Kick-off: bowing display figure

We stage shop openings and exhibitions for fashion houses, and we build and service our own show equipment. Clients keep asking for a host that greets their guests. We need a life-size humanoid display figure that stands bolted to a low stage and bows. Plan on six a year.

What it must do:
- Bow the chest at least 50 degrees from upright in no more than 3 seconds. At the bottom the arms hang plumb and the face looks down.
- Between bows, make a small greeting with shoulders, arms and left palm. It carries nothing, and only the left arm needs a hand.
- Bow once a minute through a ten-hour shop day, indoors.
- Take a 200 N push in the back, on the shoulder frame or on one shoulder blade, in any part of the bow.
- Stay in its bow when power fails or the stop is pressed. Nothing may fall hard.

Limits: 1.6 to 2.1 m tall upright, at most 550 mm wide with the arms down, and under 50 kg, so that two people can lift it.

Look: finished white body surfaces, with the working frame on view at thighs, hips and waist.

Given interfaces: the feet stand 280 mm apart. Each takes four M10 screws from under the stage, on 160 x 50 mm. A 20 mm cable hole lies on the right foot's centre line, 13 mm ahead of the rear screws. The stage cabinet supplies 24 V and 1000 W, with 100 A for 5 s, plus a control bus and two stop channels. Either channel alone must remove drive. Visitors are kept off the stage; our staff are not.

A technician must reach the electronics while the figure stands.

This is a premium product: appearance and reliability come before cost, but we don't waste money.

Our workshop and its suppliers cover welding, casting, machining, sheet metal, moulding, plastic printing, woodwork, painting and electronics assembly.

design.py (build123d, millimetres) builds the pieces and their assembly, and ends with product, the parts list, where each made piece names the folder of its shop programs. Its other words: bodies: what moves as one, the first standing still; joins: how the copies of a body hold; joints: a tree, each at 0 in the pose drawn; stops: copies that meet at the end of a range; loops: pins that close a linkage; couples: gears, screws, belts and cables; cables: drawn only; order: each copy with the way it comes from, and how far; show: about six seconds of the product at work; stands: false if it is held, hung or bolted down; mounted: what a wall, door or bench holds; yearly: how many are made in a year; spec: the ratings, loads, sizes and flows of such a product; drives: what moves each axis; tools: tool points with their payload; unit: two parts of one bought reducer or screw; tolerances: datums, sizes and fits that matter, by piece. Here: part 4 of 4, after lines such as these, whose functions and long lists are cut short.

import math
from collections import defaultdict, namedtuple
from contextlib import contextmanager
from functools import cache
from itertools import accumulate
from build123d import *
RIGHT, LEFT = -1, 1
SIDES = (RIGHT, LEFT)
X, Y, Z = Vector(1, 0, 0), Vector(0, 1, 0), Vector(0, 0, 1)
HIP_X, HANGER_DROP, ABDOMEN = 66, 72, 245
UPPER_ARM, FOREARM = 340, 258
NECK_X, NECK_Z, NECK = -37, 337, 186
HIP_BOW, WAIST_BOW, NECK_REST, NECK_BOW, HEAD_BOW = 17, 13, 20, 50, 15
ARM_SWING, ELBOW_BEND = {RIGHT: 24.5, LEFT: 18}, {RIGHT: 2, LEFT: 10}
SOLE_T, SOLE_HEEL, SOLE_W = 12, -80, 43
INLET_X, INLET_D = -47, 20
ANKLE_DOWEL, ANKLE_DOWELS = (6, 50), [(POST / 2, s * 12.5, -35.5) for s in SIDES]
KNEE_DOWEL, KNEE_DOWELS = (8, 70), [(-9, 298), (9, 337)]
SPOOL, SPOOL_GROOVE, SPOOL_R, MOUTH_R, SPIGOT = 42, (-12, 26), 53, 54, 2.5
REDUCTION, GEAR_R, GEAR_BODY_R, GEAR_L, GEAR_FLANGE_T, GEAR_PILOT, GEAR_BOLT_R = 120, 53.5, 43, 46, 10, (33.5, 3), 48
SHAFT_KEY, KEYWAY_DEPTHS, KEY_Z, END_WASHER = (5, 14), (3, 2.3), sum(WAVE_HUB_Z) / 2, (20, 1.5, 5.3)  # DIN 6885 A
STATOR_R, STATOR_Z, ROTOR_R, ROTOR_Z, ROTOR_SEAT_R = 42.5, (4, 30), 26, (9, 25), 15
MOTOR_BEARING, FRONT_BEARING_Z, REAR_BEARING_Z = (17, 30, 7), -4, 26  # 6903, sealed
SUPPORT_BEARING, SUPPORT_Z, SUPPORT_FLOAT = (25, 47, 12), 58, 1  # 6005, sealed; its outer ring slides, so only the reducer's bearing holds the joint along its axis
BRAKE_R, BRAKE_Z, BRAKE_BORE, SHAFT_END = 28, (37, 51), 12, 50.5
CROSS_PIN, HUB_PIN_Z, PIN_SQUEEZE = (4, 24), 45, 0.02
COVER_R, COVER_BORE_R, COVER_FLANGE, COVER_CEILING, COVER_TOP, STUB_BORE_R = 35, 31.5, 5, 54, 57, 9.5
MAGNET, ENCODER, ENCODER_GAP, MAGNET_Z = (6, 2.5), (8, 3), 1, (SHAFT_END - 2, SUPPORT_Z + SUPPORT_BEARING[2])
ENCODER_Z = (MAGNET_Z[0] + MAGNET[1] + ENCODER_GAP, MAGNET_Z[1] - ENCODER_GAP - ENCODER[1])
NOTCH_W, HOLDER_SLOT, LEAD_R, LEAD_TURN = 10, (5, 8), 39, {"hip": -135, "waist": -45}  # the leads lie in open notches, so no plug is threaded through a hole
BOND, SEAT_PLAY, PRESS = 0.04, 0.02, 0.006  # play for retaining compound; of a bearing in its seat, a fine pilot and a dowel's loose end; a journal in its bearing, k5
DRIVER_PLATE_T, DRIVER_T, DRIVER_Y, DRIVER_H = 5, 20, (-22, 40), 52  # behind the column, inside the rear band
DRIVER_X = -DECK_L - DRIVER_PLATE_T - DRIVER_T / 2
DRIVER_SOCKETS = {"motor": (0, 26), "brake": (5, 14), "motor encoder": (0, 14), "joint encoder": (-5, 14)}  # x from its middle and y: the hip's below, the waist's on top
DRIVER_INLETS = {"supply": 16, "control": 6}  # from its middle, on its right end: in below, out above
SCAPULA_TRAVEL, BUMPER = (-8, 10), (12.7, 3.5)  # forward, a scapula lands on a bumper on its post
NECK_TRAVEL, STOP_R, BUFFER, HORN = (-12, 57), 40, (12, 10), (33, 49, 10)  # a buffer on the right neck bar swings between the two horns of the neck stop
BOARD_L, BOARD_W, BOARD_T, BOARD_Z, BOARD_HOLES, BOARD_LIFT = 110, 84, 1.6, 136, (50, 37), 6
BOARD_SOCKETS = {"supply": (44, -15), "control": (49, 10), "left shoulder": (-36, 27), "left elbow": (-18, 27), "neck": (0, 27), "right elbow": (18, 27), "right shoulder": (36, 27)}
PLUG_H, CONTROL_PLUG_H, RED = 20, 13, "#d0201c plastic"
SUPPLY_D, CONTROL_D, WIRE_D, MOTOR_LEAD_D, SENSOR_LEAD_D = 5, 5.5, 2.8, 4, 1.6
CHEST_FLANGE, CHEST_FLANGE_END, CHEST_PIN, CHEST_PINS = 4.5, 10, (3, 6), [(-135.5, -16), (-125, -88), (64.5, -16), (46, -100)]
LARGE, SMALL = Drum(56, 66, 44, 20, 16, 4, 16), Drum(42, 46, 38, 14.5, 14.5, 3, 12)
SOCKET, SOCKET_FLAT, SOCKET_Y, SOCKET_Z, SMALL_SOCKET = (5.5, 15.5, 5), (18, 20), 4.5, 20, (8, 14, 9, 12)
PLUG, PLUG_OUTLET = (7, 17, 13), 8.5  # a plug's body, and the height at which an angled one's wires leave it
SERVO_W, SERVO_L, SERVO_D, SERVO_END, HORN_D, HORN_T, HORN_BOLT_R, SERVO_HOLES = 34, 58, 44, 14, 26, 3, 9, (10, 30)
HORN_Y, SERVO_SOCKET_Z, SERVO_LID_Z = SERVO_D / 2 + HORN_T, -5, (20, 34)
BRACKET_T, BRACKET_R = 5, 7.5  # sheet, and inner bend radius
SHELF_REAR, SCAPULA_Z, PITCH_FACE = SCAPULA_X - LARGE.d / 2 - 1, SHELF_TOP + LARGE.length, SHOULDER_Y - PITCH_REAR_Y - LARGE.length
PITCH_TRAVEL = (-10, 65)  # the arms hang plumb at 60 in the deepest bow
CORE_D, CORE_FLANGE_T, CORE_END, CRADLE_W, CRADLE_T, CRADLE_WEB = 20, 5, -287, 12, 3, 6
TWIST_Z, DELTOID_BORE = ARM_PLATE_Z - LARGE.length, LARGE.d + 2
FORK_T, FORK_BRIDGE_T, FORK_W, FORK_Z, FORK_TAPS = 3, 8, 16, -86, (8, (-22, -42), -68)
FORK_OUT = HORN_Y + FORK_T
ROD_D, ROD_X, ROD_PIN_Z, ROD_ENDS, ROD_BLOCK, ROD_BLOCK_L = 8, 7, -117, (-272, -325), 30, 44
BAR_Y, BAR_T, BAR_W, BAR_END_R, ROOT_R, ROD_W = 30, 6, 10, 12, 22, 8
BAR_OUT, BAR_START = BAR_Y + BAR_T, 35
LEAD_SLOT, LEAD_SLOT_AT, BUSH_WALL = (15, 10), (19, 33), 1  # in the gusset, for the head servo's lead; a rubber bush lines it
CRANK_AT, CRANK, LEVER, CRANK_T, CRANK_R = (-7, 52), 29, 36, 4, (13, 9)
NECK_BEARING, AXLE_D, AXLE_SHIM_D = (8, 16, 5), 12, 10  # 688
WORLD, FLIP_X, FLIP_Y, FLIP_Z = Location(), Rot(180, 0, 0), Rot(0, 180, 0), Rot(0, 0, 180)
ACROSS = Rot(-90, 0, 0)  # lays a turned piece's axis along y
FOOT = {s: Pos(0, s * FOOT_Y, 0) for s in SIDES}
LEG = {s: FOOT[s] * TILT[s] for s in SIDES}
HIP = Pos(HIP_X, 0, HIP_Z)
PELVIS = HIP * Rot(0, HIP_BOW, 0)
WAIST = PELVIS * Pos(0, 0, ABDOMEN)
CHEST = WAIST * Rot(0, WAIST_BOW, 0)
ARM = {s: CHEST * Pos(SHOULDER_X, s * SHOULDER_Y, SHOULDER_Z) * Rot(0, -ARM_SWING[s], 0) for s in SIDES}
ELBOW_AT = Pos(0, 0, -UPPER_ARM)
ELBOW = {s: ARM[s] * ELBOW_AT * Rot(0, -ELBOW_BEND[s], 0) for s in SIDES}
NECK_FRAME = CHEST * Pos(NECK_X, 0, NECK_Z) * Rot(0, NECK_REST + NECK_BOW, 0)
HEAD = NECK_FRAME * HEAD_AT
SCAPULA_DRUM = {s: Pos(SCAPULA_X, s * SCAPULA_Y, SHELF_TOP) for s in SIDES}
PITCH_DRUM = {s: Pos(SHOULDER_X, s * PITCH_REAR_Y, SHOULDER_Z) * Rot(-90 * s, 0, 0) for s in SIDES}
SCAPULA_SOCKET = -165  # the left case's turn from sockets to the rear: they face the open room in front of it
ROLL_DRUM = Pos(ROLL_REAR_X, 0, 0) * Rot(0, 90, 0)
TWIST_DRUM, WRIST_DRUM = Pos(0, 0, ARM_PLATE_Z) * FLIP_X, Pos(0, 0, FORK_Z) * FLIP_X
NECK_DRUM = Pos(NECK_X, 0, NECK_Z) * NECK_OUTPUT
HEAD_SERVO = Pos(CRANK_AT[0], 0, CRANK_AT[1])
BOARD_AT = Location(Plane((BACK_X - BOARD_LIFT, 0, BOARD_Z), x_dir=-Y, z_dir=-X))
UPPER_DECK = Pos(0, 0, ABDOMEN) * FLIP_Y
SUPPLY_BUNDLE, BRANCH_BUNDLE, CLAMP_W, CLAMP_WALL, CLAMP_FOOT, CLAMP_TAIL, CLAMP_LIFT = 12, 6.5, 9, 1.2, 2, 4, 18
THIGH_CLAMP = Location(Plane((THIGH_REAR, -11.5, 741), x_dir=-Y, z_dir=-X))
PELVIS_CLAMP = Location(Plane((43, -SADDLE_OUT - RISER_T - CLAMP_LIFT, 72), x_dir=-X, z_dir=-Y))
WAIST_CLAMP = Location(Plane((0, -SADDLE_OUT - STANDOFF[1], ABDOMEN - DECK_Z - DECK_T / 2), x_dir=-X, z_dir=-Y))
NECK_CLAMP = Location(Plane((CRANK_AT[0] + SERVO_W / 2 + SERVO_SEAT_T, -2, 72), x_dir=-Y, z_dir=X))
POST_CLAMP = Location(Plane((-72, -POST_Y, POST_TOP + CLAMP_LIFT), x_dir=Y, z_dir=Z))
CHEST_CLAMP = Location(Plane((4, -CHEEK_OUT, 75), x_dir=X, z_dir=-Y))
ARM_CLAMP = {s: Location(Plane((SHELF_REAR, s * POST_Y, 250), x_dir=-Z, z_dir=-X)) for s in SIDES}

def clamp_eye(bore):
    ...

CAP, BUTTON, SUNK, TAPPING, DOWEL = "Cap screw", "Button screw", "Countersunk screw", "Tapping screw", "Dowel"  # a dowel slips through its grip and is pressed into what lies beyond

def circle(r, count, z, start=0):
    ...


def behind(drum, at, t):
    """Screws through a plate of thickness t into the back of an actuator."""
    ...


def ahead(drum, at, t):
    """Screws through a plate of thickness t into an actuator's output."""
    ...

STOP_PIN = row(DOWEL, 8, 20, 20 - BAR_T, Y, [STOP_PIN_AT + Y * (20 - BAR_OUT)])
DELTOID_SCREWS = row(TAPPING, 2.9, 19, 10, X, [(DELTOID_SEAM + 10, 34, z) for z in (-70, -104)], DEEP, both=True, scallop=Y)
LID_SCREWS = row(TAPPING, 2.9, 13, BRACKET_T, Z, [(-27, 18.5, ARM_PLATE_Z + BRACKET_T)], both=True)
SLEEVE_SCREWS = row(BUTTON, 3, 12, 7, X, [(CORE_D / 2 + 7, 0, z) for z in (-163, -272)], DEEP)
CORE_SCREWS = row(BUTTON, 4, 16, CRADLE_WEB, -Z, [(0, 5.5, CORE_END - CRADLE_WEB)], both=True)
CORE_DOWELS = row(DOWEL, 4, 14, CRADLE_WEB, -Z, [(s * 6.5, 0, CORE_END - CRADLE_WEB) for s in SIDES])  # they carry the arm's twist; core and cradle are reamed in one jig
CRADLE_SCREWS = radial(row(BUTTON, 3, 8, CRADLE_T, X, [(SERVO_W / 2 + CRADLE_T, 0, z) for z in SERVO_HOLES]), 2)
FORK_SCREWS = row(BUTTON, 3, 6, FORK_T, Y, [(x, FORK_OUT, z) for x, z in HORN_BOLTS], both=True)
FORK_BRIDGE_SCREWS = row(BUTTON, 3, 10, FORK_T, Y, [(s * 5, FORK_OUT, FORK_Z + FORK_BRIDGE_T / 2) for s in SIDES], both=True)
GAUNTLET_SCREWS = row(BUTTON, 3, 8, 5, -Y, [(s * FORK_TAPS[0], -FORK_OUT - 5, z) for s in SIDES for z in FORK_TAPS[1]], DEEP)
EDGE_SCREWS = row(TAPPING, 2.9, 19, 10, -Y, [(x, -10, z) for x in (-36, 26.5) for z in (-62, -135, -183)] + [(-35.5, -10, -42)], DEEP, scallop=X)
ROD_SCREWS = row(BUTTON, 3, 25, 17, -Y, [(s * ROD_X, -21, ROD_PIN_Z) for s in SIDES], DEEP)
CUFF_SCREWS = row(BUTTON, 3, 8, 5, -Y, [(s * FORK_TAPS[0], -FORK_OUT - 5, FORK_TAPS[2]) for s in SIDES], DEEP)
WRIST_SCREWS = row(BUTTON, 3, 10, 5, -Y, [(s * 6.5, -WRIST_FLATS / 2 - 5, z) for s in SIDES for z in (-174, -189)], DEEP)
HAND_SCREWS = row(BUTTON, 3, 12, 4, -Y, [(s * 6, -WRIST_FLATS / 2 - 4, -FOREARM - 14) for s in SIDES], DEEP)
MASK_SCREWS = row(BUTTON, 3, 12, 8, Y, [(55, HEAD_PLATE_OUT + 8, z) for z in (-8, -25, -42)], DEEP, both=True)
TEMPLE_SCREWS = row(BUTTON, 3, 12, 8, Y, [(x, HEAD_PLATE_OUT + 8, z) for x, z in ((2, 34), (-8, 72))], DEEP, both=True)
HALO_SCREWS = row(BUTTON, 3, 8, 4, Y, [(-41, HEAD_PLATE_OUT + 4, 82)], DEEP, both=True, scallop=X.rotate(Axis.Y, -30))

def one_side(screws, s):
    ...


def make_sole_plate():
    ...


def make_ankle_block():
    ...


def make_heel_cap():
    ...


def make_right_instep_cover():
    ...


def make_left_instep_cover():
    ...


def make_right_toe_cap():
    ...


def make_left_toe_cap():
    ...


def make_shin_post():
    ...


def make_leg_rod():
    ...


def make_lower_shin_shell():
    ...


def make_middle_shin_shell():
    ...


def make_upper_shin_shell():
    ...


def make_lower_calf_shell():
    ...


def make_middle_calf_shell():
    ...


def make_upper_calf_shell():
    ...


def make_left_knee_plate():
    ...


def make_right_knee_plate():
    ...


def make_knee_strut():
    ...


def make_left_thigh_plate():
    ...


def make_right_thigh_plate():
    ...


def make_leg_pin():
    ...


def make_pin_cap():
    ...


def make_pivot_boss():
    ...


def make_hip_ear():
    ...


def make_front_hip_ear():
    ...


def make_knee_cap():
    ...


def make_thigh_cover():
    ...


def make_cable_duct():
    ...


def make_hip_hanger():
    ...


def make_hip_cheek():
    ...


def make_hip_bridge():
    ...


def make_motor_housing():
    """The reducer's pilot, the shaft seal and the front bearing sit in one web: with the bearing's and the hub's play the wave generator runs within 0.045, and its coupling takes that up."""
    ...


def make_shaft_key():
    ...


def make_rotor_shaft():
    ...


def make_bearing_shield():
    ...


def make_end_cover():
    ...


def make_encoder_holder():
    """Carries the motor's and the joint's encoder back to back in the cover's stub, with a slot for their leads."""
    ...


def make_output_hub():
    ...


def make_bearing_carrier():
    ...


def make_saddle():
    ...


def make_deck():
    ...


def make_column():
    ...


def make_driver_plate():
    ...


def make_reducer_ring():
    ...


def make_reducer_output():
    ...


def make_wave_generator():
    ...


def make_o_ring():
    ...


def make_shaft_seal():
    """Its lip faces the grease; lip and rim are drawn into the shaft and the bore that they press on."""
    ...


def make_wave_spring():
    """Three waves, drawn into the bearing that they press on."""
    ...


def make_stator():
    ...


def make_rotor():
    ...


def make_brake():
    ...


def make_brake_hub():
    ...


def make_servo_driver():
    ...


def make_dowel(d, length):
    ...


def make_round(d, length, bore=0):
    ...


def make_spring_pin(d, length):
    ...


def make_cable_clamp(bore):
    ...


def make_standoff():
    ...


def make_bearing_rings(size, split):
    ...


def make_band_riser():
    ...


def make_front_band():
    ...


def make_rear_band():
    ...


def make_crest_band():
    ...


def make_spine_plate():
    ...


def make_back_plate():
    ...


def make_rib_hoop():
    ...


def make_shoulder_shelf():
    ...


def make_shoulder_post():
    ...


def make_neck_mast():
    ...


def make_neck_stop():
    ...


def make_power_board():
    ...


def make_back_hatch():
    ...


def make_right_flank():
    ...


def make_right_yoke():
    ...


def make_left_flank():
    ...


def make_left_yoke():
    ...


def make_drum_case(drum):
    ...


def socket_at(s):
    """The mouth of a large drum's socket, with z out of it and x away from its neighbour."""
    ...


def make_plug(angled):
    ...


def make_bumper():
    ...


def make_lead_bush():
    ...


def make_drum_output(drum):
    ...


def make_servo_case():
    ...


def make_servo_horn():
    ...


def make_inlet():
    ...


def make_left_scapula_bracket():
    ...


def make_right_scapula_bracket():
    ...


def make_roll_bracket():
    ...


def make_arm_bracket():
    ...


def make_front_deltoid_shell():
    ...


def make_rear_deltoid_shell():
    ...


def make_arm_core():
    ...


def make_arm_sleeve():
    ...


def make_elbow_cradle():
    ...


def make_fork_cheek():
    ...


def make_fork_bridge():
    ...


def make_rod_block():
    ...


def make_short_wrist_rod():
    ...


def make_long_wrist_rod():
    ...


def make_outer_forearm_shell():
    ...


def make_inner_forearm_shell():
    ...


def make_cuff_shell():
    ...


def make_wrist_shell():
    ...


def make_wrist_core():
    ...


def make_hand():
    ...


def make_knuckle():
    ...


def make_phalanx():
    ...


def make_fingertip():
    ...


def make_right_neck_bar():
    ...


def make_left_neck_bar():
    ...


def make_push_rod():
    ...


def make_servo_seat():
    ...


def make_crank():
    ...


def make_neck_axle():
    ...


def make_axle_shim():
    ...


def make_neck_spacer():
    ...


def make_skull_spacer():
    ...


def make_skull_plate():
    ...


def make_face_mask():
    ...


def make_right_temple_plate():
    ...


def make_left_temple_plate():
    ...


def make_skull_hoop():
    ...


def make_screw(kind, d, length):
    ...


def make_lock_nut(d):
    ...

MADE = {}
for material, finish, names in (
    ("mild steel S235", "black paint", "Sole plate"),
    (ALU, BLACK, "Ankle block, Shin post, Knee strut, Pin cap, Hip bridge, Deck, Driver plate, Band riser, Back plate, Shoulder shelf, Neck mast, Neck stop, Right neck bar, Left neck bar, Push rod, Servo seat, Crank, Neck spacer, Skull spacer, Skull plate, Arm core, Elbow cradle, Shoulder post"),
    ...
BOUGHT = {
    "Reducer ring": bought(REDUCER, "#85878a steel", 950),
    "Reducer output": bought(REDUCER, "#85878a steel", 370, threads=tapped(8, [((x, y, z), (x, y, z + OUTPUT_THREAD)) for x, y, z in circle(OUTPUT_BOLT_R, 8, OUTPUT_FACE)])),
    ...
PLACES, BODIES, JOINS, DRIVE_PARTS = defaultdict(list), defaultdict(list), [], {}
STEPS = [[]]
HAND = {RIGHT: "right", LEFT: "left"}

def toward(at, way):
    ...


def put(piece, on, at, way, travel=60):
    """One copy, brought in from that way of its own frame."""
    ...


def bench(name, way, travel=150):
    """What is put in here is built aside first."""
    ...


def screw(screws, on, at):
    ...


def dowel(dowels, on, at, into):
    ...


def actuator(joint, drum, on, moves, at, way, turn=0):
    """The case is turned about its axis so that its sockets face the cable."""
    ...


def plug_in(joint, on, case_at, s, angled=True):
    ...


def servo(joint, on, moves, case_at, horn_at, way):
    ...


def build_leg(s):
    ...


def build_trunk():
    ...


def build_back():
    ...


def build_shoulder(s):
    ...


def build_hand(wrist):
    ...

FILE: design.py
def build_arm(s):
    hand, arm, elbow = HAND[s], ARM[s], ELBOW[s]
    upper, lower, fore = f"{hand} upper arm", f"{hand} elbow block", f"{hand} forearm"
    with bench(f"{hand} arm", toward(arm, X), 10):
        put("Arm bracket", upper, arm, Z)
        actuator(f"{hand} arm twist", LARGE, upper, lower, arm * TWIST_DRUM, Z)
        screw(behind(LARGE, TWIST_DRUM, BRACKET_T), upper, arm)
        with bench(f"{hand} arm core", toward(arm, -Z), 60):
            dowel(CORE_DOWELS, lower, arm, put("Arm core", lower, arm, -Z))
        screw(ahead(LARGE, TWIST_DRUM, CORE_FLANGE_T), lower, arm)
        put("Elbow cradle", lower, arm, -Z)
        screw(CORE_SCREWS, lower, arm)
        servo(f"{hand} elbow", lower, fore, arm * ELBOW_AT, elbow, -Z)
        screw(CRADLE_SCREWS, lower, arm * ELBOW_AT)
        put("Rear deltoid shell", upper, arm, -X)
        screw(LID_SCREWS, upper, arm)
        put("Front deltoid shell", upper, arm, X)
        screw(DELTOID_SCREWS, upper, arm)
        for turn in (WORLD, FLIP_Z):
            put("Arm sleeve", lower, arm * turn, X)
            screw(SLEEVE_SCREWS, lower, arm * turn)
        with bench(f"{hand} fork", toward(elbow, -Y), 60):
            put("Fork bridge", fore, elbow, Z)
            if s == RIGHT:
                put("Rod block", fore, elbow, -Z)
            else:
                actuator("left wrist twist", SMALL, fore, "left hand", elbow * WRIST_DRUM, Z)
            screw(behind(SMALL, WRIST_DRUM, FORK_BRIDGE_T), fore, elbow)
            put("Fork cheek", fore, elbow, -Y)
            screw(one_side(FORK_BRIDGE_SCREWS, RIGHT), fore, elbow)
        screw(one_side(FORK_SCREWS, RIGHT), fore, elbow)
        put("Fork cheek", fore, elbow * FLIP_Z, -Y)  # the fork is closed round the horn from the side
        screw(one_side(FORK_SCREWS, LEFT), fore, elbow)
        screw(one_side(FORK_BRIDGE_SCREWS, LEFT), fore, elbow)
        if s == RIGHT:
            put("Short wrist rod", fore, elbow * Pos(-ROD_X, 0, 0), -Z)
            put("Long wrist rod", fore, elbow * Pos(ROD_X, 0, 0), -Z)
            put("Outer forearm shell", fore, elbow, -Y)
            screw(GAUNTLET_SCREWS, fore, elbow)
            screw(ROD_SCREWS, fore, elbow)
            put("Inner forearm shell", fore, elbow, Y)
            screw(EDGE_SCREWS, fore, elbow)
        else:
            put("Wrist core", "left hand", elbow, -Z)
            screw(ahead(SMALL, WRIST_DRUM, CORE_FLANGE_T), "left hand", elbow)
            for turn in (WORLD, FLIP_Z):
                put("Cuff shell", fore, elbow * turn, -Y)
                screw(CUFF_SCREWS, fore, elbow * turn)
                put("Wrist shell", "left hand", elbow * turn, -Y)
                screw(WRIST_SCREWS, "left hand", elbow * turn)
            build_hand(elbow * Pos(0, 0, -FOREARM))
            screw(HAND_SCREWS, "left hand", elbow)
    screw(ahead(LARGE, ROLL_DRUM, BRACKET_T), upper, arm)
    for t in SIDES:
        plug_in(f"{hand} shoulder roll", f"{hand} shoulder", arm * ROLL_DRUM, t)
    plug_in(f"{hand} arm twist", upper, arm * TWIST_DRUM, -s, angled=False)


def build_head():
    for s in SIDES:
        put(f"{HAND[s].title()} temple plate", "head", HEAD, Y * s)
    screw(TEMPLE_SCREWS, "head", HEAD)
    put("Skull hoop", "head", HEAD, -X, 100)
    screw(HALO_SCREWS, "head", HEAD)
    put("Face mask", "head", HEAD, X, 120)
    screw(MASK_SCREWS, "head", HEAD)


for s in SIDES:
    build_leg(s)
build_trunk()
for s in SIDES:
    build_shoulder(s)
    build_arm(s)
build_back()
build_head()

# The trunk's reducers are rated 87 N m at 2000 rpm; at the 400 rpm of a bow they bear their average limit of 140, and the driver holds the peak to their 217.
# The controller keeps neck and scapulae 2 degrees off their stops. Without power, in a bow, they sink onto the front ones, with the chin clear of the chest at any tilt of the head,
# and the arms hang within their ranges


def hinge(name, on, moves, at, axis, span=None, posed=0):
    joint = {"name": name, "type": "hinge", "on": on, "moves": moves, "at": at.position, "axis": toward(at, axis)}
    return joint | ({"range": [v - posed for v in span]} if span else {})


JOINTS = [
    hinge("hip", "legs", "pelvis", HIP, Y, (0, 30), HIP_BOW),
    hinge("hip rotor", "pelvis", "hip rotor", HIP, Y),
    hinge("waist", "pelvis", "chest", WAIST, Y, (-5, 30), WAIST_BOW),
    hinge("waist rotor", "pelvis", "waist rotor", WAIST, Y),
    hinge("neck", "chest", "neck", NECK_FRAME, Y, NECK_TRAVEL, NECK_BOW),
    hinge("head crank", "neck", "crank", NECK_FRAME * HEAD_SERVO, Y, (-39, 19)),  # tilts the head from -15 to 30
    hinge("push rods", "crank", "push rods", NECK_FRAME * Pos(-LEVER, 0, CRANK_AT[1]), Y),
    hinge("head", "neck", "head", HEAD, Y),
    hinge("left wrist twist", "left forearm", "left hand", ELBOW[LEFT] * WRIST_DRUM, Z, (-45, 45)),
]
RATINGS = {"hip": (120, 217, 20), "waist": (120, 217, 20), "neck": (7.8, 20, 45), "head crank": (2, 9, 80), "left wrist twist": (2.4, 6, 60)}
for s, hand in HAND.items():
    JOINTS[-1:-1] = [
        hinge(f"{hand} scapula", "chest", f"{hand} scapula", CHEST * SCAPULA_DRUM[s] * Pos(0, 0, LARGE.length), Z * -s, SCAPULA_TRAVEL),
        hinge(f"{hand} shoulder pitch", f"{hand} scapula", f"{hand} shoulder", ARM[s] * Pos(0, -s * PITCH_FACE, 0), -Y, PITCH_TRAVEL, ARM_SWING[s]),
        hinge(f"{hand} shoulder roll", f"{hand} shoulder", f"{hand} upper arm", ARM[s] * ROLL_DRUM * Pos(0, 0, LARGE.length), Z * s, (0, 30)),
        hinge(f"{hand} arm twist", f"{hand} upper arm", f"{hand} elbow block", ARM[s] * Pos(0, 0, TWIST_Z), Z * -s, (-30, 30)),
        hinge(f"{hand} elbow", f"{hand} elbow block", f"{hand} forearm", ELBOW[s], -Y, (0, 40), ELBOW_BEND[s]),
    ]
    RATINGS |= {f"{hand} {name}": (7.8, 20, 30) for name in ("scapula", "shoulder pitch", "shoulder roll")} | {f"{hand} arm twist": (7.8, 20, 60), f"{hand} elbow": (2, 9, 60)}

# Wiring. Only the plugs of the large drums are drawn, the others and the ties along the cables are not
# Each lead is cut 10 longer than its longest route over the joints' ranges; what it doesn't need lies in the free bow between two clamps or plugs


def run(on, at, *points):
    return [(on, (at * Pos(p)).position) for p in points]


def headings(route):
    """At each point, the tangent of the circle through it and its neighbours."""
    legs = [b - a for (_, a), (_, b) in zip(route, route[1:])]
    return [(u.normalized() * v.length + v.normalized() * u.length).normalized() for u, v in zip(legs[:1] + legs, legs + legs[-1:])]


def cable(d, route, finish="black rubber"):
    return {"d": d, "finish": finish, "through": [[on, p, way] for (on, p), way in zip(route, headings(route))]}


def strands(route, across, places):
    """Routes tied side by side along one, each at its place across and above it."""
    out = [[] for _ in places]
    for (on, p), way in zip(route, headings(route)):
        across = (across - way * across.dot(way)).normalized()
        for strand, (u, v) in zip(out, places):
            strand.append((on, p + across * u + way.cross(across) * v))
    return out


def link(route, across=Y, finishes=(RED, "black rubber", "black rubber")):
    """Plus, minus and the bus pair, from one plug to the next."""
    places = [p[:2] for p in circle(0.6 * WIRE_D, 3, 0, -150)]
    return [cable(WIRE_D, strand, finish) for strand, finish in zip(strands(route, across, places), finishes)]


def clamped(on, at, bore, way):
    """Straight through a clamp's eye, entering so that it runs that way."""
    x, z = clamp_eye(bore)
    return sorted(run(on, at, *[(x, s * (CLAMP_W / 2 + 1), z) for s in SIDES]), key=lambda point: point[1].dot(way))


def plug(socket, high=PLUG_H):
    u, v = BOARD_SOCKETS[socket]
    return run("chest", CHEST * BOARD_AT, (u, v, BOARD_T + high), (u, v, BOARD_T + high + 5))


def drum_plug(on, case_at, s, angled=True):
    """Out of the plug in that socket of a large drum."""
    start, way = (Vector(PLUG[0] / 2 + 1, 0, PLUG_OUTLET), X) if angled else (Z * PLUG[2], Z)
    return run(on, case_at * socket_at(s), start, start + way * 4)


def supply_cables():
    places, pins = [(2.55, -1.7), (-2.55, -1.7), (0, 2.9)], (3.6, -3.6)

    def driver_plugs(s):
        sockets = [(DRIVER_X - x, DRIVER_INLETS["supply"]) for x in pins] + [(DRIVER_X, DRIVER_INLETS["control"])]
        return [run("pelvis", PELVIS, *[(x, DRIVER_Y[0] - out, ABDOMEN / 2 + s * z) for out in (0, 5)]) for x, z in sockets]

    feed = run("legs", FOOT[RIGHT], (INLET_X, 0, SOLE_T + 12), (INLET_X, 0, 34), (-40, -2, 71))
    feed += run("legs", LEG[RIGHT], (-30, 0, 22), (-31, 0, 120), (-31, 0, 225), (-30, 0, 338), (-17, -3, 376), (-2, -16, 430), (-4, -20, 500), (8, -22, 575), (9, -22, 660), (12, -22, 712))
    feed += clamped("legs", LEG[RIGHT] * THIGH_CLAMP, SUPPLY_BUNDLE, Z) + run("legs", LEG[RIGHT], (11, -22, 765), (5, -27, 792))
    feed += run("legs", HIP, (-45, -116, -50), (-15, -114, -30), (20, -111, -5)) + run("pelvis", PELVIS, (36, -99, 36))
    feed += clamped("pelvis", PELVIS * PELVIS_CLAMP, SUPPLY_BUNDLE, Z) + run("pelvis", PELVIS, (22, -79, 97), (-8, -69, 108), (-39, -56, 110))
    onward = run("pelvis", PELVIS, (-40, -61, 133), (-21, -80, 142)) + clamped("pelvis", PELVIS * WAIST_CLAMP, SUPPLY_BUNDLE, Z)
    onward += run("pelvis", PELVIS, (-16, -96, 201), (-29, -94.5, 239)) + run("chest", CHEST, (-24, -96.5, 21), (4, -95, 45)) + clamped("chest", CHEST * CHEST_CLAMP, SUPPLY_BUNDLE, Z)
    onward += run("chest", CHEST, (8, -90, 108), (-28, -91, 129), (-77, -90, 133))
    inlet = [run("chest", CHEST * BOARD_AT, *[(BOARD_L / 2 + out, BOARD_SOCKETS["supply"][1] - v, BOARD_T + 4) for out in (16, 0)]) for v in pins]
    inlet += [run("chest", CHEST, (-103, -92, 140), (-119, -77, 144), (-115, -56, 146)) + plug("control", CONTROL_PLUG_H)[::-1]]
    wires = zip((SUPPLY_D, SUPPLY_D, CONTROL_D), (RED, "black rubber", "black rubber"), strands(feed, -Y, places), driver_plugs(-1), driver_plugs(1), strands(onward, -X, places), inlet)
    return [cable(d, route, finish) for d, finish, up, into, out, on, end in wires for route in (up + into[::-1], out + on + end)]


def trunk_cables(name):
    """The stator's, the brake's and both encoders' leads, out through the cover's notch to the servo driver."""
    stand, s = (PELVIS, 1) if name == "hip" else (PELVIS * UPPER_DECK, -1)
    joint = lambda *points: run("pelvis", stand * ACROSS * Rot(0, 0, LEAD_TURN[name]), *[(x, s * y, z) for x, y, z in points])
    rear = lambda *points: run("pelvis", stand, *[(s * x, y, z) for x, y, z in points])
    routes = {
        "motor": joint((LEAD_R, 2, STATOR_Z[1]), (LEAD_R, 2, SPOOL - 1), (43, 2, 49), (52, 1, 54)) + rear((-54, 51, 48), (-60, 48, 53), (-67, 31, 73)),
        "brake": joint((BRAKE_R, -2, BRAKE_Z[1] - 2), (COVER_BORE_R, -3, BRAKE_Z[1] - 2), (42, -6, 51), (52, -6, 53)) + rear((-50, 48, 48), (-56, 38, 56), (-62, 20, 72)),
        "motor encoder": joint((ENCODER[0] / 2, -1, ENCODER_Z[0] + 0.5), (COVER_BORE_R, -2, ENCODER_Z[0] + 0.5), (42, -3, 54), (52, -3, 57)) + rear((-53, 52, 51), (-59, 40, 57), (-66, 20, 72)),
        "joint encoder": joint((3, 1, ENCODER_Z[1]), (3, 1, SUPPORT_Z + 2), (STUB_BORE_R + 1, 1, ENCODER_Z[0] + 0.5), (STUB_BORE_R + 3, 1, ENCODER_Z[0] + 0.5), (COVER_BORE_R, 1, ENCODER_Z[0] + 0.5), (42, 0, 54), (52, -1, 57))
        + rear((-51, 54, 51), (-62, 38, 61), (-70, 20, 75)),
    }
    face = (ABDOMEN - DRIVER_H) / 2
    return [cable(MOTOR_LEAD_D if lead == "motor" else SENSOR_LEAD_D, routes[lead] + rear((DRIVER_X + x, y, face - 8), (DRIVER_X + x, y, face))) for lead, (x, y) in DRIVER_SOCKETS.items()]


def neck_cables():
    """The head servo's link is black. It crosses the neck joint on its axis, outside the right bar, and runs up the front of the neck, away from the crank."""
    drum, end = CHEST * NECK_DRUM, CRANK_AT[1] + SERVO_L - SERVO_END
    feed = plug("neck") + run("chest", CHEST, (-119, 0, 175), (-120, 0, 205), (-102, 7, 255), (-77, 15, 303)) + drum_plug("chest", drum, -1)[::-1]
    onward = drum_plug("chest", drum, 1, angled=False) + run("chest", CHEST, (-96, 3, 340), (-99, -22, 335), (-93, -39, 331)) + clamped("chest", CHEST * POST_CLAMP, BRANCH_BUNDLE, X)
    onward += run("chest", CHEST, (-54, -47.5, 331), (NECK_X, -47.5, NECK_Z)) + run("neck", NECK_FRAME, (14, -49, 22), *[(LEAD_SLOT_AT[0], y, LEAD_SLOT_AT[1]) for y in (-BAR_OUT - 1, 1 - BAR_Y)], (22.5, -15, 39))
    onward += clamped("neck", NECK_FRAME * NECK_CLAMP, BRANCH_BUNDLE, toward(NECK_FRAME, Z))
    onward += run("neck", NECK_FRAME, (23, -11, 98), (19, -9, 111), (9, -5, 116), (-3, -1, 110), (CRANK_AT[0], 0, end + 4), (CRANK_AT[0], 0, end))
    return link(feed) + link(onward, Z, ["black rubber"] * 3)


def arm_cables(s):
    hand = HAND[s]
    blade, shoulder, upper, lower = (f"{hand} {name}" for name in ("scapula", "shoulder", "upper arm", "elbow block"))
    on = lambda body, at, *points: run(body, at, *[(x, s * y, z) for x, y, z in points])
    scapula, pitch, roll, twist = CHEST * SCAPULA_DRUM[s] * Rot(0, 0, SCAPULA_SOCKET * s), CHEST * PITCH_DRUM[s], ARM[s] * ROLL_DRUM, ARM[s] * TWIST_DRUM
    to_scapula = plug(f"{hand} shoulder") + on("chest", CHEST, (-119, 36, 175), (-120, 36, 203), (-120, 43, 221), (-118, 58, 228), (-103, 64, 231), (-80, 63.5, 232), (-58, 69, 232))
    to_scapula += drum_plug("chest", scapula, s)[::-1]
    to_pitch = drum_plug("chest", scapula, -s) + on("chest", CHEST, (-57, 126, 232), (-88, 131.5, 234), (-106, 122, 252), (-110, 120, 272)) + on(blade, CHEST, (-102, 112, 300), (-82, 98, 312))
    to_pitch += drum_plug(blade, pitch, s)[::-1]
    to_roll = drum_plug(blade, pitch, -s) + on(blade, CHEST, (-71, 101, 373), (-69, 128, 376)) + on(shoulder, ARM[s], (-7, -25, 38)) + drum_plug(shoulder, roll, -s)[::-1]
    to_twist = drum_plug(shoulder, roll, s) + on(shoulder, ARM[s], (-17, 23, 34), (-33, 21, 30), (-44, 3, 18)) + on(upper, ARM[s], (-51, 8, -18), (-60, 4.5, -52), (-55, 4.5, -64))
    to_twist += drum_plug(upper, twist, -s, angled=False)[::-1]
    to_elbow = plug(f"{hand} elbow") + on("chest", CHEST, (-119, 18, 175), (-120, 19, 205), (-118, 30, 232)) + clamped("chest", CHEST * ARM_CLAMP[s], BRANCH_BUNDLE, Y * s)
    to_elbow += on("chest", CHEST, (-116.5, 94, 242), (-113, 120, 243), (-118, 138, 270), (-117, 136, 314), (-111, 140, 349))
    to_elbow += on(blade, CHEST, (-99, 160, 372), (-81, 203, 378), (-58, 227, 358)) + on(shoulder, ARM[s], (-11, 45, -1)) + on(upper, ARM[s], (-14, 47, -53), (-27, 46, -95), (-31, 30, -152))
    to_elbow += on(lower, ARM[s], (-36, 26, -223), (-46, 24, -284), (-45, 19, -313), (-37, 11, -340), (-24, 8, SERVO_SOCKET_Z - UPPER_ARM), (-SERVO_W / 2, 5, SERVO_SOCKET_Z - UPPER_ARM))
    return link(to_scapula) + link(to_pitch, Z) + link(to_roll, X) + link(to_twist, Z) + link(to_elbow, finishes=(RED, RED, "black rubber"))


def wrist_cables():
    """From the elbow servo's inner side through the elbow's axis, so the bend takes no length."""
    socket, (high, _, _, rear) = sum(SERVO_LID_Z) / 2, SMALL_SOCKET
    route = run("left elbow block", ARM[LEFT] * ELBOW_AT, (0, -SERVO_D / 2, socket), (0, -HORN_Y, socket), (0, -35, 23), (0, -FORK_OUT - 12, 0))
    route += run("left forearm", ELBOW[LEFT], (-14, -36, -20), (-24, -20, -36), (-25, -4, -56), (-25, 0, -76))
    return link(route + run("left forearm", ELBOW[LEFT] * WRIST_DRUM, *[(-(SMALL.d + high) / 2, 0, rear - out) for out in (4, 0)]), X)


# Rails, all from the cabinet under the stage by the inlet in the right sole. Supply and control cable go to the servo driver's plugs and are looped on from there to the power board:
#   24 V 42 A supply that gives 100 A for 5 s, with braking resistor, behind the cabinet's 40 A breaker, curve C: red and black silicone wire of 6 mm2 (5 mm), 45 A Powerpole plugs at the driver,
#   XT60 at the board. All drives at their rated torque take 37 A, the board 19.4 of it; all at their peak 88 A, the board 57, and each drive allows that for 2 s. The show draws 18 A at most
#   control cable, 3 x 2 x 0.14 mm2 (5.5 mm): stop channels 1 and 2 (24 V 0.1 A each), relay feedback, 0 V and the RS-485 pair, which is passed on at every outlet
# Stop: the button's two contacts work the cabinet's safety relay, which pulses both channels to find a short and needs a reset by hand. Either channel alone takes the torque off
#   hip and waist and closes their brakes (the driver's two safe inputs), and drops one of the two relays that lie in series on the board, each with two poles of 35 A side by side.
#   Their mirror contacts form the feedback, so a welded one prevents the reset. The relays close without current; six transistors then charge the rail at under 3 A.
#   Stopped, the arms sink until they hang, the scapulae onto their bumpers and the neck onto its buffer; every axis reads its place from an absolute encoder when the power returns
# Hip and waist, each on a 20 A fuse in the driver, 8 A rated and 14.5 A peak in the phases: for each joint three phases of 1 mm2 (4 mm lead), the brake (24 V 0.35 A),
#   and the motor's and the joint's encoder (5 V 30 mA), each lead with its own plug. Driver and plugs lie open when the rear band is off
# The board's five outlets each have their own fuse, an XT30 plug (15 A, 30 A peak) and a plug for the bus: plus and minus of 1.5 mm2 and the pair (2.8 mm each)
#   each shoulder, 20 A fuse, 6.7 A rated and 17.1 A peak: chained through the scapula, pitch, roll and twist actuators
#   neck, 15 A fuse, 2.9 A rated and 9.9 A peak: to the neck actuator and on to the head servo
#   each elbow, 10 A fuse, 1.3 A rated and 5.6 A peak, down the outside of its arm; the left goes on to the wrist actuator, 1.9 A and 7.2 A. All these have their driver and encoders inside
# The power board's fuses, plugs and screws face the back hatch
CABLES = supply_cables() + trunk_cables("hip") + trunk_cables("waist") + neck_cables() + arm_cables(RIGHT) + arm_cables(LEFT) + wrist_cables()


def placed(name, piece):
    return [at * piece for at in PLACES[name]]


if __name__ == "__main__":
    assembly = Compound(children=[
        *placed("Sole plate", make_sole_plate()),  # Sole plate
        *placed("Ankle block", make_ankle_block()),  # Ankle block
        *placed("Inlet", make_inlet()),  # Inlet
        *placed("Shin post", make_shin_post()),  # Shin post
        *placed("Ankle dowel", make_dowel(*ANKLE_DOWEL)),  # Ankle dowel
        *placed("Leg rod", make_leg_rod()),  # Leg rod
        *placed("Right instep cover", make_right_instep_cover()),  # Right instep cover
        *placed("Left instep cover", make_left_instep_cover()),  # Left instep cover
        *placed("Heel cap", make_heel_cap()),  # Heel cap
        *placed("Right toe cap", make_right_toe_cap()),  # Right toe cap
        *placed("Left knee plate", make_left_knee_plate()),  # Left knee plate
        *placed("Knee strut", make_knee_strut()),  # Knee strut
        *placed("Right knee plate", make_right_knee_plate()),  # Right knee plate
        *placed("Knee dowel", make_dowel(*KNEE_DOWEL)),  # Knee dowel
        *placed("Leg pin", make_leg_pin()),  # Leg pin
        *placed("Left thigh plate", make_left_thigh_plate()),  # Left thigh plate
        *placed("Right thigh plate", make_right_thigh_plate()),  # Right thigh plate
        *placed("Pin cap", make_pin_cap()),  # Pin cap
        *placed("Pivot boss", make_pivot_boss()),  # Pivot boss
        *placed("Hip ear", make_hip_ear()),  # Hip ear
        *placed("Front hip ear", make_front_hip_ear()),  # Front hip ear
        *placed("Large cable clamp", make_cable_clamp(SUPPLY_BUNDLE)),  # Large cable clamp
        *placed("Cable duct", make_cable_duct()),  # Cable duct
        *placed("Middle shin shell", make_middle_shin_shell()),  # Middle shin shell
        *placed("Lower shin shell", make_lower_shin_shell()),  # Lower shin shell
        *placed("Upper shin shell", make_upper_shin_shell()),  # Upper shin shell
        *placed("Middle calf shell", make_middle_calf_shell()),  # Middle calf shell
        *placed("Lower calf shell", make_lower_calf_shell()),  # Lower calf shell
        *placed("Upper calf shell", make_upper_calf_shell()),  # Upper calf shell
        *placed("Knee cap", make_knee_cap()),  # Knee cap
        *placed("Thigh cover", make_thigh_cover()),  # Thigh cover
        *placed("Left toe cap", make_left_toe_cap()),  # Left toe cap
        *placed("Motor housing", make_motor_housing()),  # Motor housing
        *placed("Motor bearing inner ring", make_bearing_rings(MOTOR_BEARING, 21.2)[0]),  # Motor bearing inner ring
        *placed("Motor bearing outer ring", make_bearing_rings(MOTOR_BEARING, 21.2)[1]),  # Motor bearing outer ring
        *placed("Stator", make_stator()),  # Stator
        *placed("Rotor shaft", make_rotor_shaft()),  # Rotor shaft
        *placed("Rotor", make_rotor()),  # Rotor
        *placed("Wave spring", make_wave_spring()),  # Wave spring
        *placed("Bearing shield", make_bearing_shield()),  # Bearing shield
        *placed("Brake hub", make_brake_hub()),  # Brake hub
        *placed("Cross pin", make_spring_pin(*CROSS_PIN)),  # Cross pin
        *placed("Brake", make_brake()),  # Brake
        *placed("Magnet", make_round(*MAGNET)),  # Magnet
        *placed("Servo driver", make_servo_driver()),  # Servo driver

        *placed("Wave generator", make_wave_generator()),  # Wave generator
        *placed("Shaft seal", make_shaft_seal()),  # Shaft seal
        *placed("Shaft key", make_shaft_key()),  # Shaft key
        *placed("End washer", make_round(*END_WASHER)),  # End washer
        *placed("O-ring", make_o_ring()),  # O-ring
        *placed("Saddle", make_saddle()),  # Saddle
        *placed("Reducer ring", make_reducer_ring()),  # Reducer ring
        *placed("Reducer output", make_reducer_output()),  # Reducer output
        *placed("Output hub", make_output_hub()),  # Output hub
        *placed("End cover", make_end_cover()),  # End cover
        *placed("Encoder holder", make_encoder_holder()),  # Encoder holder
        *placed("Motor encoder", make_round(*ENCODER)),  # Motor encoder
        *placed("Joint encoder", make_round(*ENCODER)),  # Joint encoder
        *placed("Support bearing inner ring", make_bearing_rings(SUPPORT_BEARING, 32)[0]),  # Support bearing inner ring
        *placed("Support bearing outer ring", make_bearing_rings(SUPPORT_BEARING, 32)[1]),  # Support bearing outer ring
        *placed("Bearing carrier", make_bearing_carrier()),  # Bearing carrier
        *placed("Deck", make_deck()),  # Deck
        *placed("Column", make_column()),  # Column
        *placed("Driver plate", make_driver_plate()),  # Driver plate
        *placed("Band riser", make_band_riser()),  # Band riser
        *placed("Clamp spacer", make_round(6, CLAMP_LIFT, 3.2)),  # Clamp spacer
        *placed("Clamp standoff", make_standoff()),  # Clamp standoff
        *placed("Small cable clamp", make_cable_clamp(BRANCH_BUNDLE)),  # Small cable clamp
        *placed("Hip cheek", make_hip_cheek()),  # Hip cheek
        *placed("Hip bridge", make_hip_bridge()),  # Hip bridge
        *placed("Hip hanger", make_hip_hanger()),  # Hip hanger
        *placed("Crest band", make_crest_band()),  # Crest band
        *placed("Rear band", make_rear_band()),  # Rear band
        *placed("Front band", make_front_band()),  # Front band
        *placed("Spine plate", make_spine_plate()),  # Spine plate
        *placed("Back plate", make_back_plate()),  # Back plate
        *placed("Board spacer", make_round(6, BOARD_LIFT, 3.2)),  # Board spacer
        *placed("Power board", make_power_board()),  # Power board
        *placed("Back hatch", make_back_hatch()),  # Back hatch
        *placed("Rib hoop", make_rib_hoop()),  # Rib hoop
        *placed("Shoulder shelf", make_shoulder_shelf()),  # Shoulder shelf
        *placed("Large actuator", make_drum_case(LARGE)),  # Large actuator
        *placed("Large actuator output", make_drum_output(LARGE)),  # Large actuator output
        *placed("Neck mast", make_neck_mast()),  # Neck mast
        *placed("Neck stop", make_neck_stop()),  # Neck stop
        *placed("Neck buffer", make_round(*BUFFER, STOP_PIN.d + BOND)),  # Neck buffer
        *placed("Shoulder post", make_shoulder_post()),  # Shoulder post
        *placed("Scapula bumper", make_bumper()),  # Scapula bumper
        *placed("Lead bush", make_lead_bush()),  # Lead bush
        *placed("Angled plug", make_plug(angled=True)),  # Angled plug
        *placed("Straight plug", make_plug(angled=False)),  # Straight plug
        *placed("Right neck bar", make_right_neck_bar()),  # Right neck bar
        *placed("Neck bearing inner ring", make_bearing_rings(NECK_BEARING, 10.6)[0]),  # Neck bearing inner ring
        *placed("Neck bearing outer ring", make_bearing_rings(NECK_BEARING, 10.6)[1]),  # Neck bearing outer ring
        *placed("Servo seat", make_servo_seat()),  # Servo seat
        *placed("Servo", make_servo_case()),  # Servo
        *placed("Servo horn", make_servo_horn()),  # Servo horn
        *placed("Crank", make_crank()),  # Crank
        *placed("Neck axle", make_neck_axle()),  # Neck axle
        *placed("Axle shim", make_axle_shim()),  # Axle shim
        *placed("Neck spacer", make_neck_spacer()),  # Neck spacer
        *placed("Skull plate", make_skull_plate()),  # Skull plate
        *placed("Skull spacer", make_skull_spacer()),  # Skull spacer
        *placed("Left neck bar", make_left_neck_bar()),  # Left neck bar
        *placed("Push rod", make_push_rod()),  # Push rod
        *placed("Right scapula bracket", make_right_scapula_bracket()),  # Right scapula bracket
        *placed("Right flank", make_right_flank()),  # Right flank
        *placed("Right yoke", make_right_yoke()),  # Right yoke
        *placed("Roll bracket", make_roll_bracket()),  # Roll bracket
        *placed("Arm bracket", make_arm_bracket()),  # Arm bracket
        *placed("Small actuator", make_drum_case(SMALL)),  # Small actuator
        *placed("Small actuator output", make_drum_output(SMALL)),  # Small actuator output
        *placed("Arm core", make_arm_core()),  # Arm core
        *placed("Elbow cradle", make_elbow_cradle()),  # Elbow cradle
        *placed("Rear deltoid shell", make_rear_deltoid_shell()),  # Rear deltoid shell
        *placed("Front deltoid shell", make_front_deltoid_shell()),  # Front deltoid shell
        *placed("Arm sleeve", make_arm_sleeve()),  # Arm sleeve
        *placed("Fork bridge", make_fork_bridge()),  # Fork bridge
        *placed("Rod block", make_rod_block()),  # Rod block
        *placed("Fork cheek", make_fork_cheek()),  # Fork cheek
        *placed("Short wrist rod", make_short_wrist_rod()),  # Short wrist rod
        *placed("Long wrist rod", make_long_wrist_rod()),  # Long wrist rod
        *placed("Outer forearm shell", make_outer_forearm_shell()),  # Outer forearm shell
        *placed("Inner forearm shell", make_inner_forearm_shell()),  # Inner forearm shell
        *placed("Left scapula bracket", make_left_scapula_bracket()),  # Left scapula bracket
        *placed("Left flank", make_left_flank()),  # Left flank
        *placed("Left yoke", make_left_yoke()),  # Left yoke
        *placed("Wrist core", make_wrist_core()),  # Wrist core
        *placed("Cuff shell", make_cuff_shell()),  # Cuff shell
        *placed("Wrist shell", make_wrist_shell()),  # Wrist shell
        *placed("Hand", make_hand()),  # Hand
        *placed("Knuckle", make_knuckle()),  # Knuckle
        *placed("Phalanx", make_phalanx()),  # Phalanx
        *placed("Fingertip", make_fingertip()),  # Fingertip
        *placed("Right temple plate", make_right_temple_plate()),  # Right temple plate
        *placed("Left temple plate", make_left_temple_plate()),  # Left temple plate
        *placed("Skull hoop", make_skull_hoop()),  # Skull hoop
        *placed("Face mask", make_face_mask()),  # Face mask
        *placed("Dowel 3x6", make_dowel(*CHEST_PIN)),  # Dowel 3x6
        *placed("Dowel 4x14", make_dowel(4, 14)),  # Dowel 4x14
        *placed("Dowel 6x16", make_dowel(6, 16)),  # Dowel 6x16
        *placed("Dowel 8x20", make_dowel(8, 20)),  # Dowel 8x20
        *placed("Dowel 8x55", make_dowel(8, 55)),  # Dowel 8x55
        *placed("Lock nut M6", make_lock_nut(6)),  # Lock nut M6
        *placed("Lock nut M8", make_lock_nut(8)),  # Lock nut M8
        *placed("Lock nut M10", make_lock_nut(10)),  # Lock nut M10
        *placed("Button screw M3x10", make_screw(BUTTON, 3, 10)),  # Button screw M3x10
        *placed("Button screw M3x12", make_screw(BUTTON, 3, 12)),  # Button screw M3x12
        *placed("Button screw M3x20", make_screw(BUTTON, 3, 20)),  # Button screw M3x20
        *placed("Button screw M3x25", make_screw(BUTTON, 3, 25)),  # Button screw M3x25
        *placed("Button screw M3x6", make_screw(BUTTON, 3, 6)),  # Button screw M3x6
        *placed("Button screw M3x8", make_screw(BUTTON, 3, 8)),  # Button screw M3x8
        *placed("Button screw M4x10", make_screw(BUTTON, 4, 10)),  # Button screw M4x10
        *placed("Button screw M4x16", make_screw(BUTTON, 4, 16)),  # Button screw M4x16
        *placed("Button screw M4x30", make_screw(BUTTON, 4, 30)),  # Button screw M4x30
        *placed("Button screw M5x16", make_screw(BUTTON, 5, 16)),  # Button screw M5x16
        *placed("Button screw M6x20", make_screw(BUTTON, 6, 20)),  # Button screw M6x20
        *placed("Button screw M8x16", make_screw(BUTTON, 8, 16)),  # Button screw M8x16
        *placed("Cap screw M10x85", make_screw(CAP, 10, 85)),  # Cap screw M10x85
        *placed("Cap screw M3x10", make_screw(CAP, 3, 10)),  # Cap screw M3x10
        *placed("Cap screw M3x14", make_screw(CAP, 3, 14)),  # Cap screw M3x14
        *placed("Cap screw M3x25", make_screw(CAP, 3, 25)),  # Cap screw M3x25
        *placed("Cap screw M4x12", make_screw(CAP, 4, 12)),  # Cap screw M4x12
        *placed("Cap screw M4x16", make_screw(CAP, 4, 16)),  # Cap screw M4x16
        *placed("Cap screw M4x20", make_screw(CAP, 4, 20)),  # Cap screw M4x20
        *placed("Cap screw M4x25", make_screw(CAP, 4, 25)),  # Cap screw M4x25
        *placed("Cap screw M5x16", make_screw(CAP, 5, 16)),  # Cap screw M5x16
        *placed("Cap screw M5x20", make_screw(CAP, 5, 20)),  # Cap screw M5x20
        *placed("Cap screw M6x100", make_screw(CAP, 6, 100)),  # Cap screw M6x100
        *placed("Cap screw M6x16", make_screw(CAP, 6, 16)),  # Cap screw M6x16
        *placed("Cap screw M6x20", make_screw(CAP, 6, 20)),  # Cap screw M6x20
        *placed("Cap screw M8x50", make_screw(CAP, 8, 50)),  # Cap screw M8x50
        *placed("Cap screw M8x80", make_screw(CAP, 8, 80)),  # Cap screw M8x80
        *placed("Countersunk screw M3x8", make_screw(SUNK, 3, 8)),  # Countersunk screw M3x8
        *placed("Countersunk screw M5x20", make_screw(SUNK, 5, 20)),  # Countersunk screw M5x20
        *placed("Countersunk screw M6x16", make_screw(SUNK, 6, 16)),  # Countersunk screw M6x16
        *placed("Countersunk screw M6x20", make_screw(SUNK, 6, 20)),  # Countersunk screw M6x20
        *placed("Countersunk screw M6x25", make_screw(SUNK, 6, 25)),  # Countersunk screw M6x25
        *placed("Countersunk screw M8x25", make_screw(SUNK, 8, 25)),  # Countersunk screw M8x25
        *placed("Tapping screw 2.9x13", make_screw(TAPPING, 2.9, 13)),  # Tapping screw 2.9x13
        *placed("Tapping screw 2.9x19", make_screw(TAPPING, 2.9, 19)),  # Tapping screw 2.9x19
        *placed("Tapping screw 2.9x9.5", make_screw(TAPPING, 2.9, 9.5)),  # Tapping screw 2.9x9.5
    ])

UPRIGHT = {"hip": -HIP_BOW, "waist": -WAIST_BOW, "neck": -NECK_BOW, "head crank": -19, **{f"{HAND[s]} shoulder pitch": -ARM_SWING[s] for s in SIDES}}
GREETING = {f"{hand} {name}": v for hand in HAND.values() for name, v in (("scapula", -6), ("shoulder roll", 16), ("arm twist", -20), ("elbow", 28))} | {"left wrist twist": 40}
DEEP_BOW = {"hip": 12, "waist": 15, "neck": 0, "head crank": 0, **{f"{HAND[s]} shoulder pitch": 38 - ARM_SWING[s] for s in SIDES}}

product = {
    "name": "Bowing display humanoid",
    "yearly": 6,
    "pieces": MADE | BOUGHT,
    "bodies": BODIES,
    "joins": JOINS,
    "joints": JOINTS,
    "stops": [{"joint": "neck", "at": end - NECK_BOW, "between": ["Neck buffer-1", "Neck stop-1"]} for end in NECK_TRAVEL]
    + [{"joint": f"{hand} scapula", "at": SCAPULA_TRAVEL[1], "between": [f"{hand.title()} scapula bracket-1", f"Scapula bumper-{k}"]} for k, hand in enumerate(HAND.values(), 1)],
    "loops": [{"between": ["push rods", "head"], "at": (NECK_FRAME * Pos(-LEVER, 0, NECK)).position, "axis": Y}],
    "couples": [{"follows": f"{name} rotor", "drive": name, "ratio": way * REDUCTION, "between": DRIVE_PARTS[f"{name} rotor"], "unit": True} for name, way in (("hip", 1), ("waist", -1))],
    "drives": [{"joint": name, "by": DRIVE_PARTS[name], "rated": rated, "peak": peak, "speed": speed, "brake": name in ("hip", "waist")} for name, (rated, peak, speed) in RATINGS.items()],
    "tools": [{"on": "Hand-1", "at": (ELBOW[LEFT] * Pos(0, -20, -FOREARM - 50)).position, "payload_kg": 0}],  # it carries nothing
    "tolerances": {"together": [[plate, flange] for plate in ("Hip cheek", "Spine plate") for flange in ("Output hub", "Bearing carrier")] + [["Hip cheek", "Hip hanger"], ["Saddle", "Deck"]]},  # reamed as pairs: both dowels bear all round, and carry torque
    "cables": CABLES,
    "order": STEPS[0],
    "show": [
        {"move": UPRIGHT, "seconds": 1.5},
        {"move": GREETING, "seconds": 1},
        {"move": DEEP_BOW | dict.fromkeys(GREETING, 0), "seconds": 2},
        {"move": dict.fromkeys(UPRIGHT, 0), "seconds": 1},
    ],
    "stands": False,
    "mounted": ["Sole plate-1", "Sole plate-2"],
    "spec": {
        "grams": 40000,
        "volts": 24,
        "watts": 1000,
        "mates": [["Sole plate-1", "M10"], ["Sole plate-2", "M10"]],
        "loads": [{"on": "Shoulder shelf-1", "newtons": 200, "way": X},  # a push in the back, on the frame and on one shoulder blade
                  {"on": "Right yoke-1", "newtons": 200, "way": toward(CHEST, X), "at": (CHEST * Pos(-141, -60, 260)).position}],
    },
}
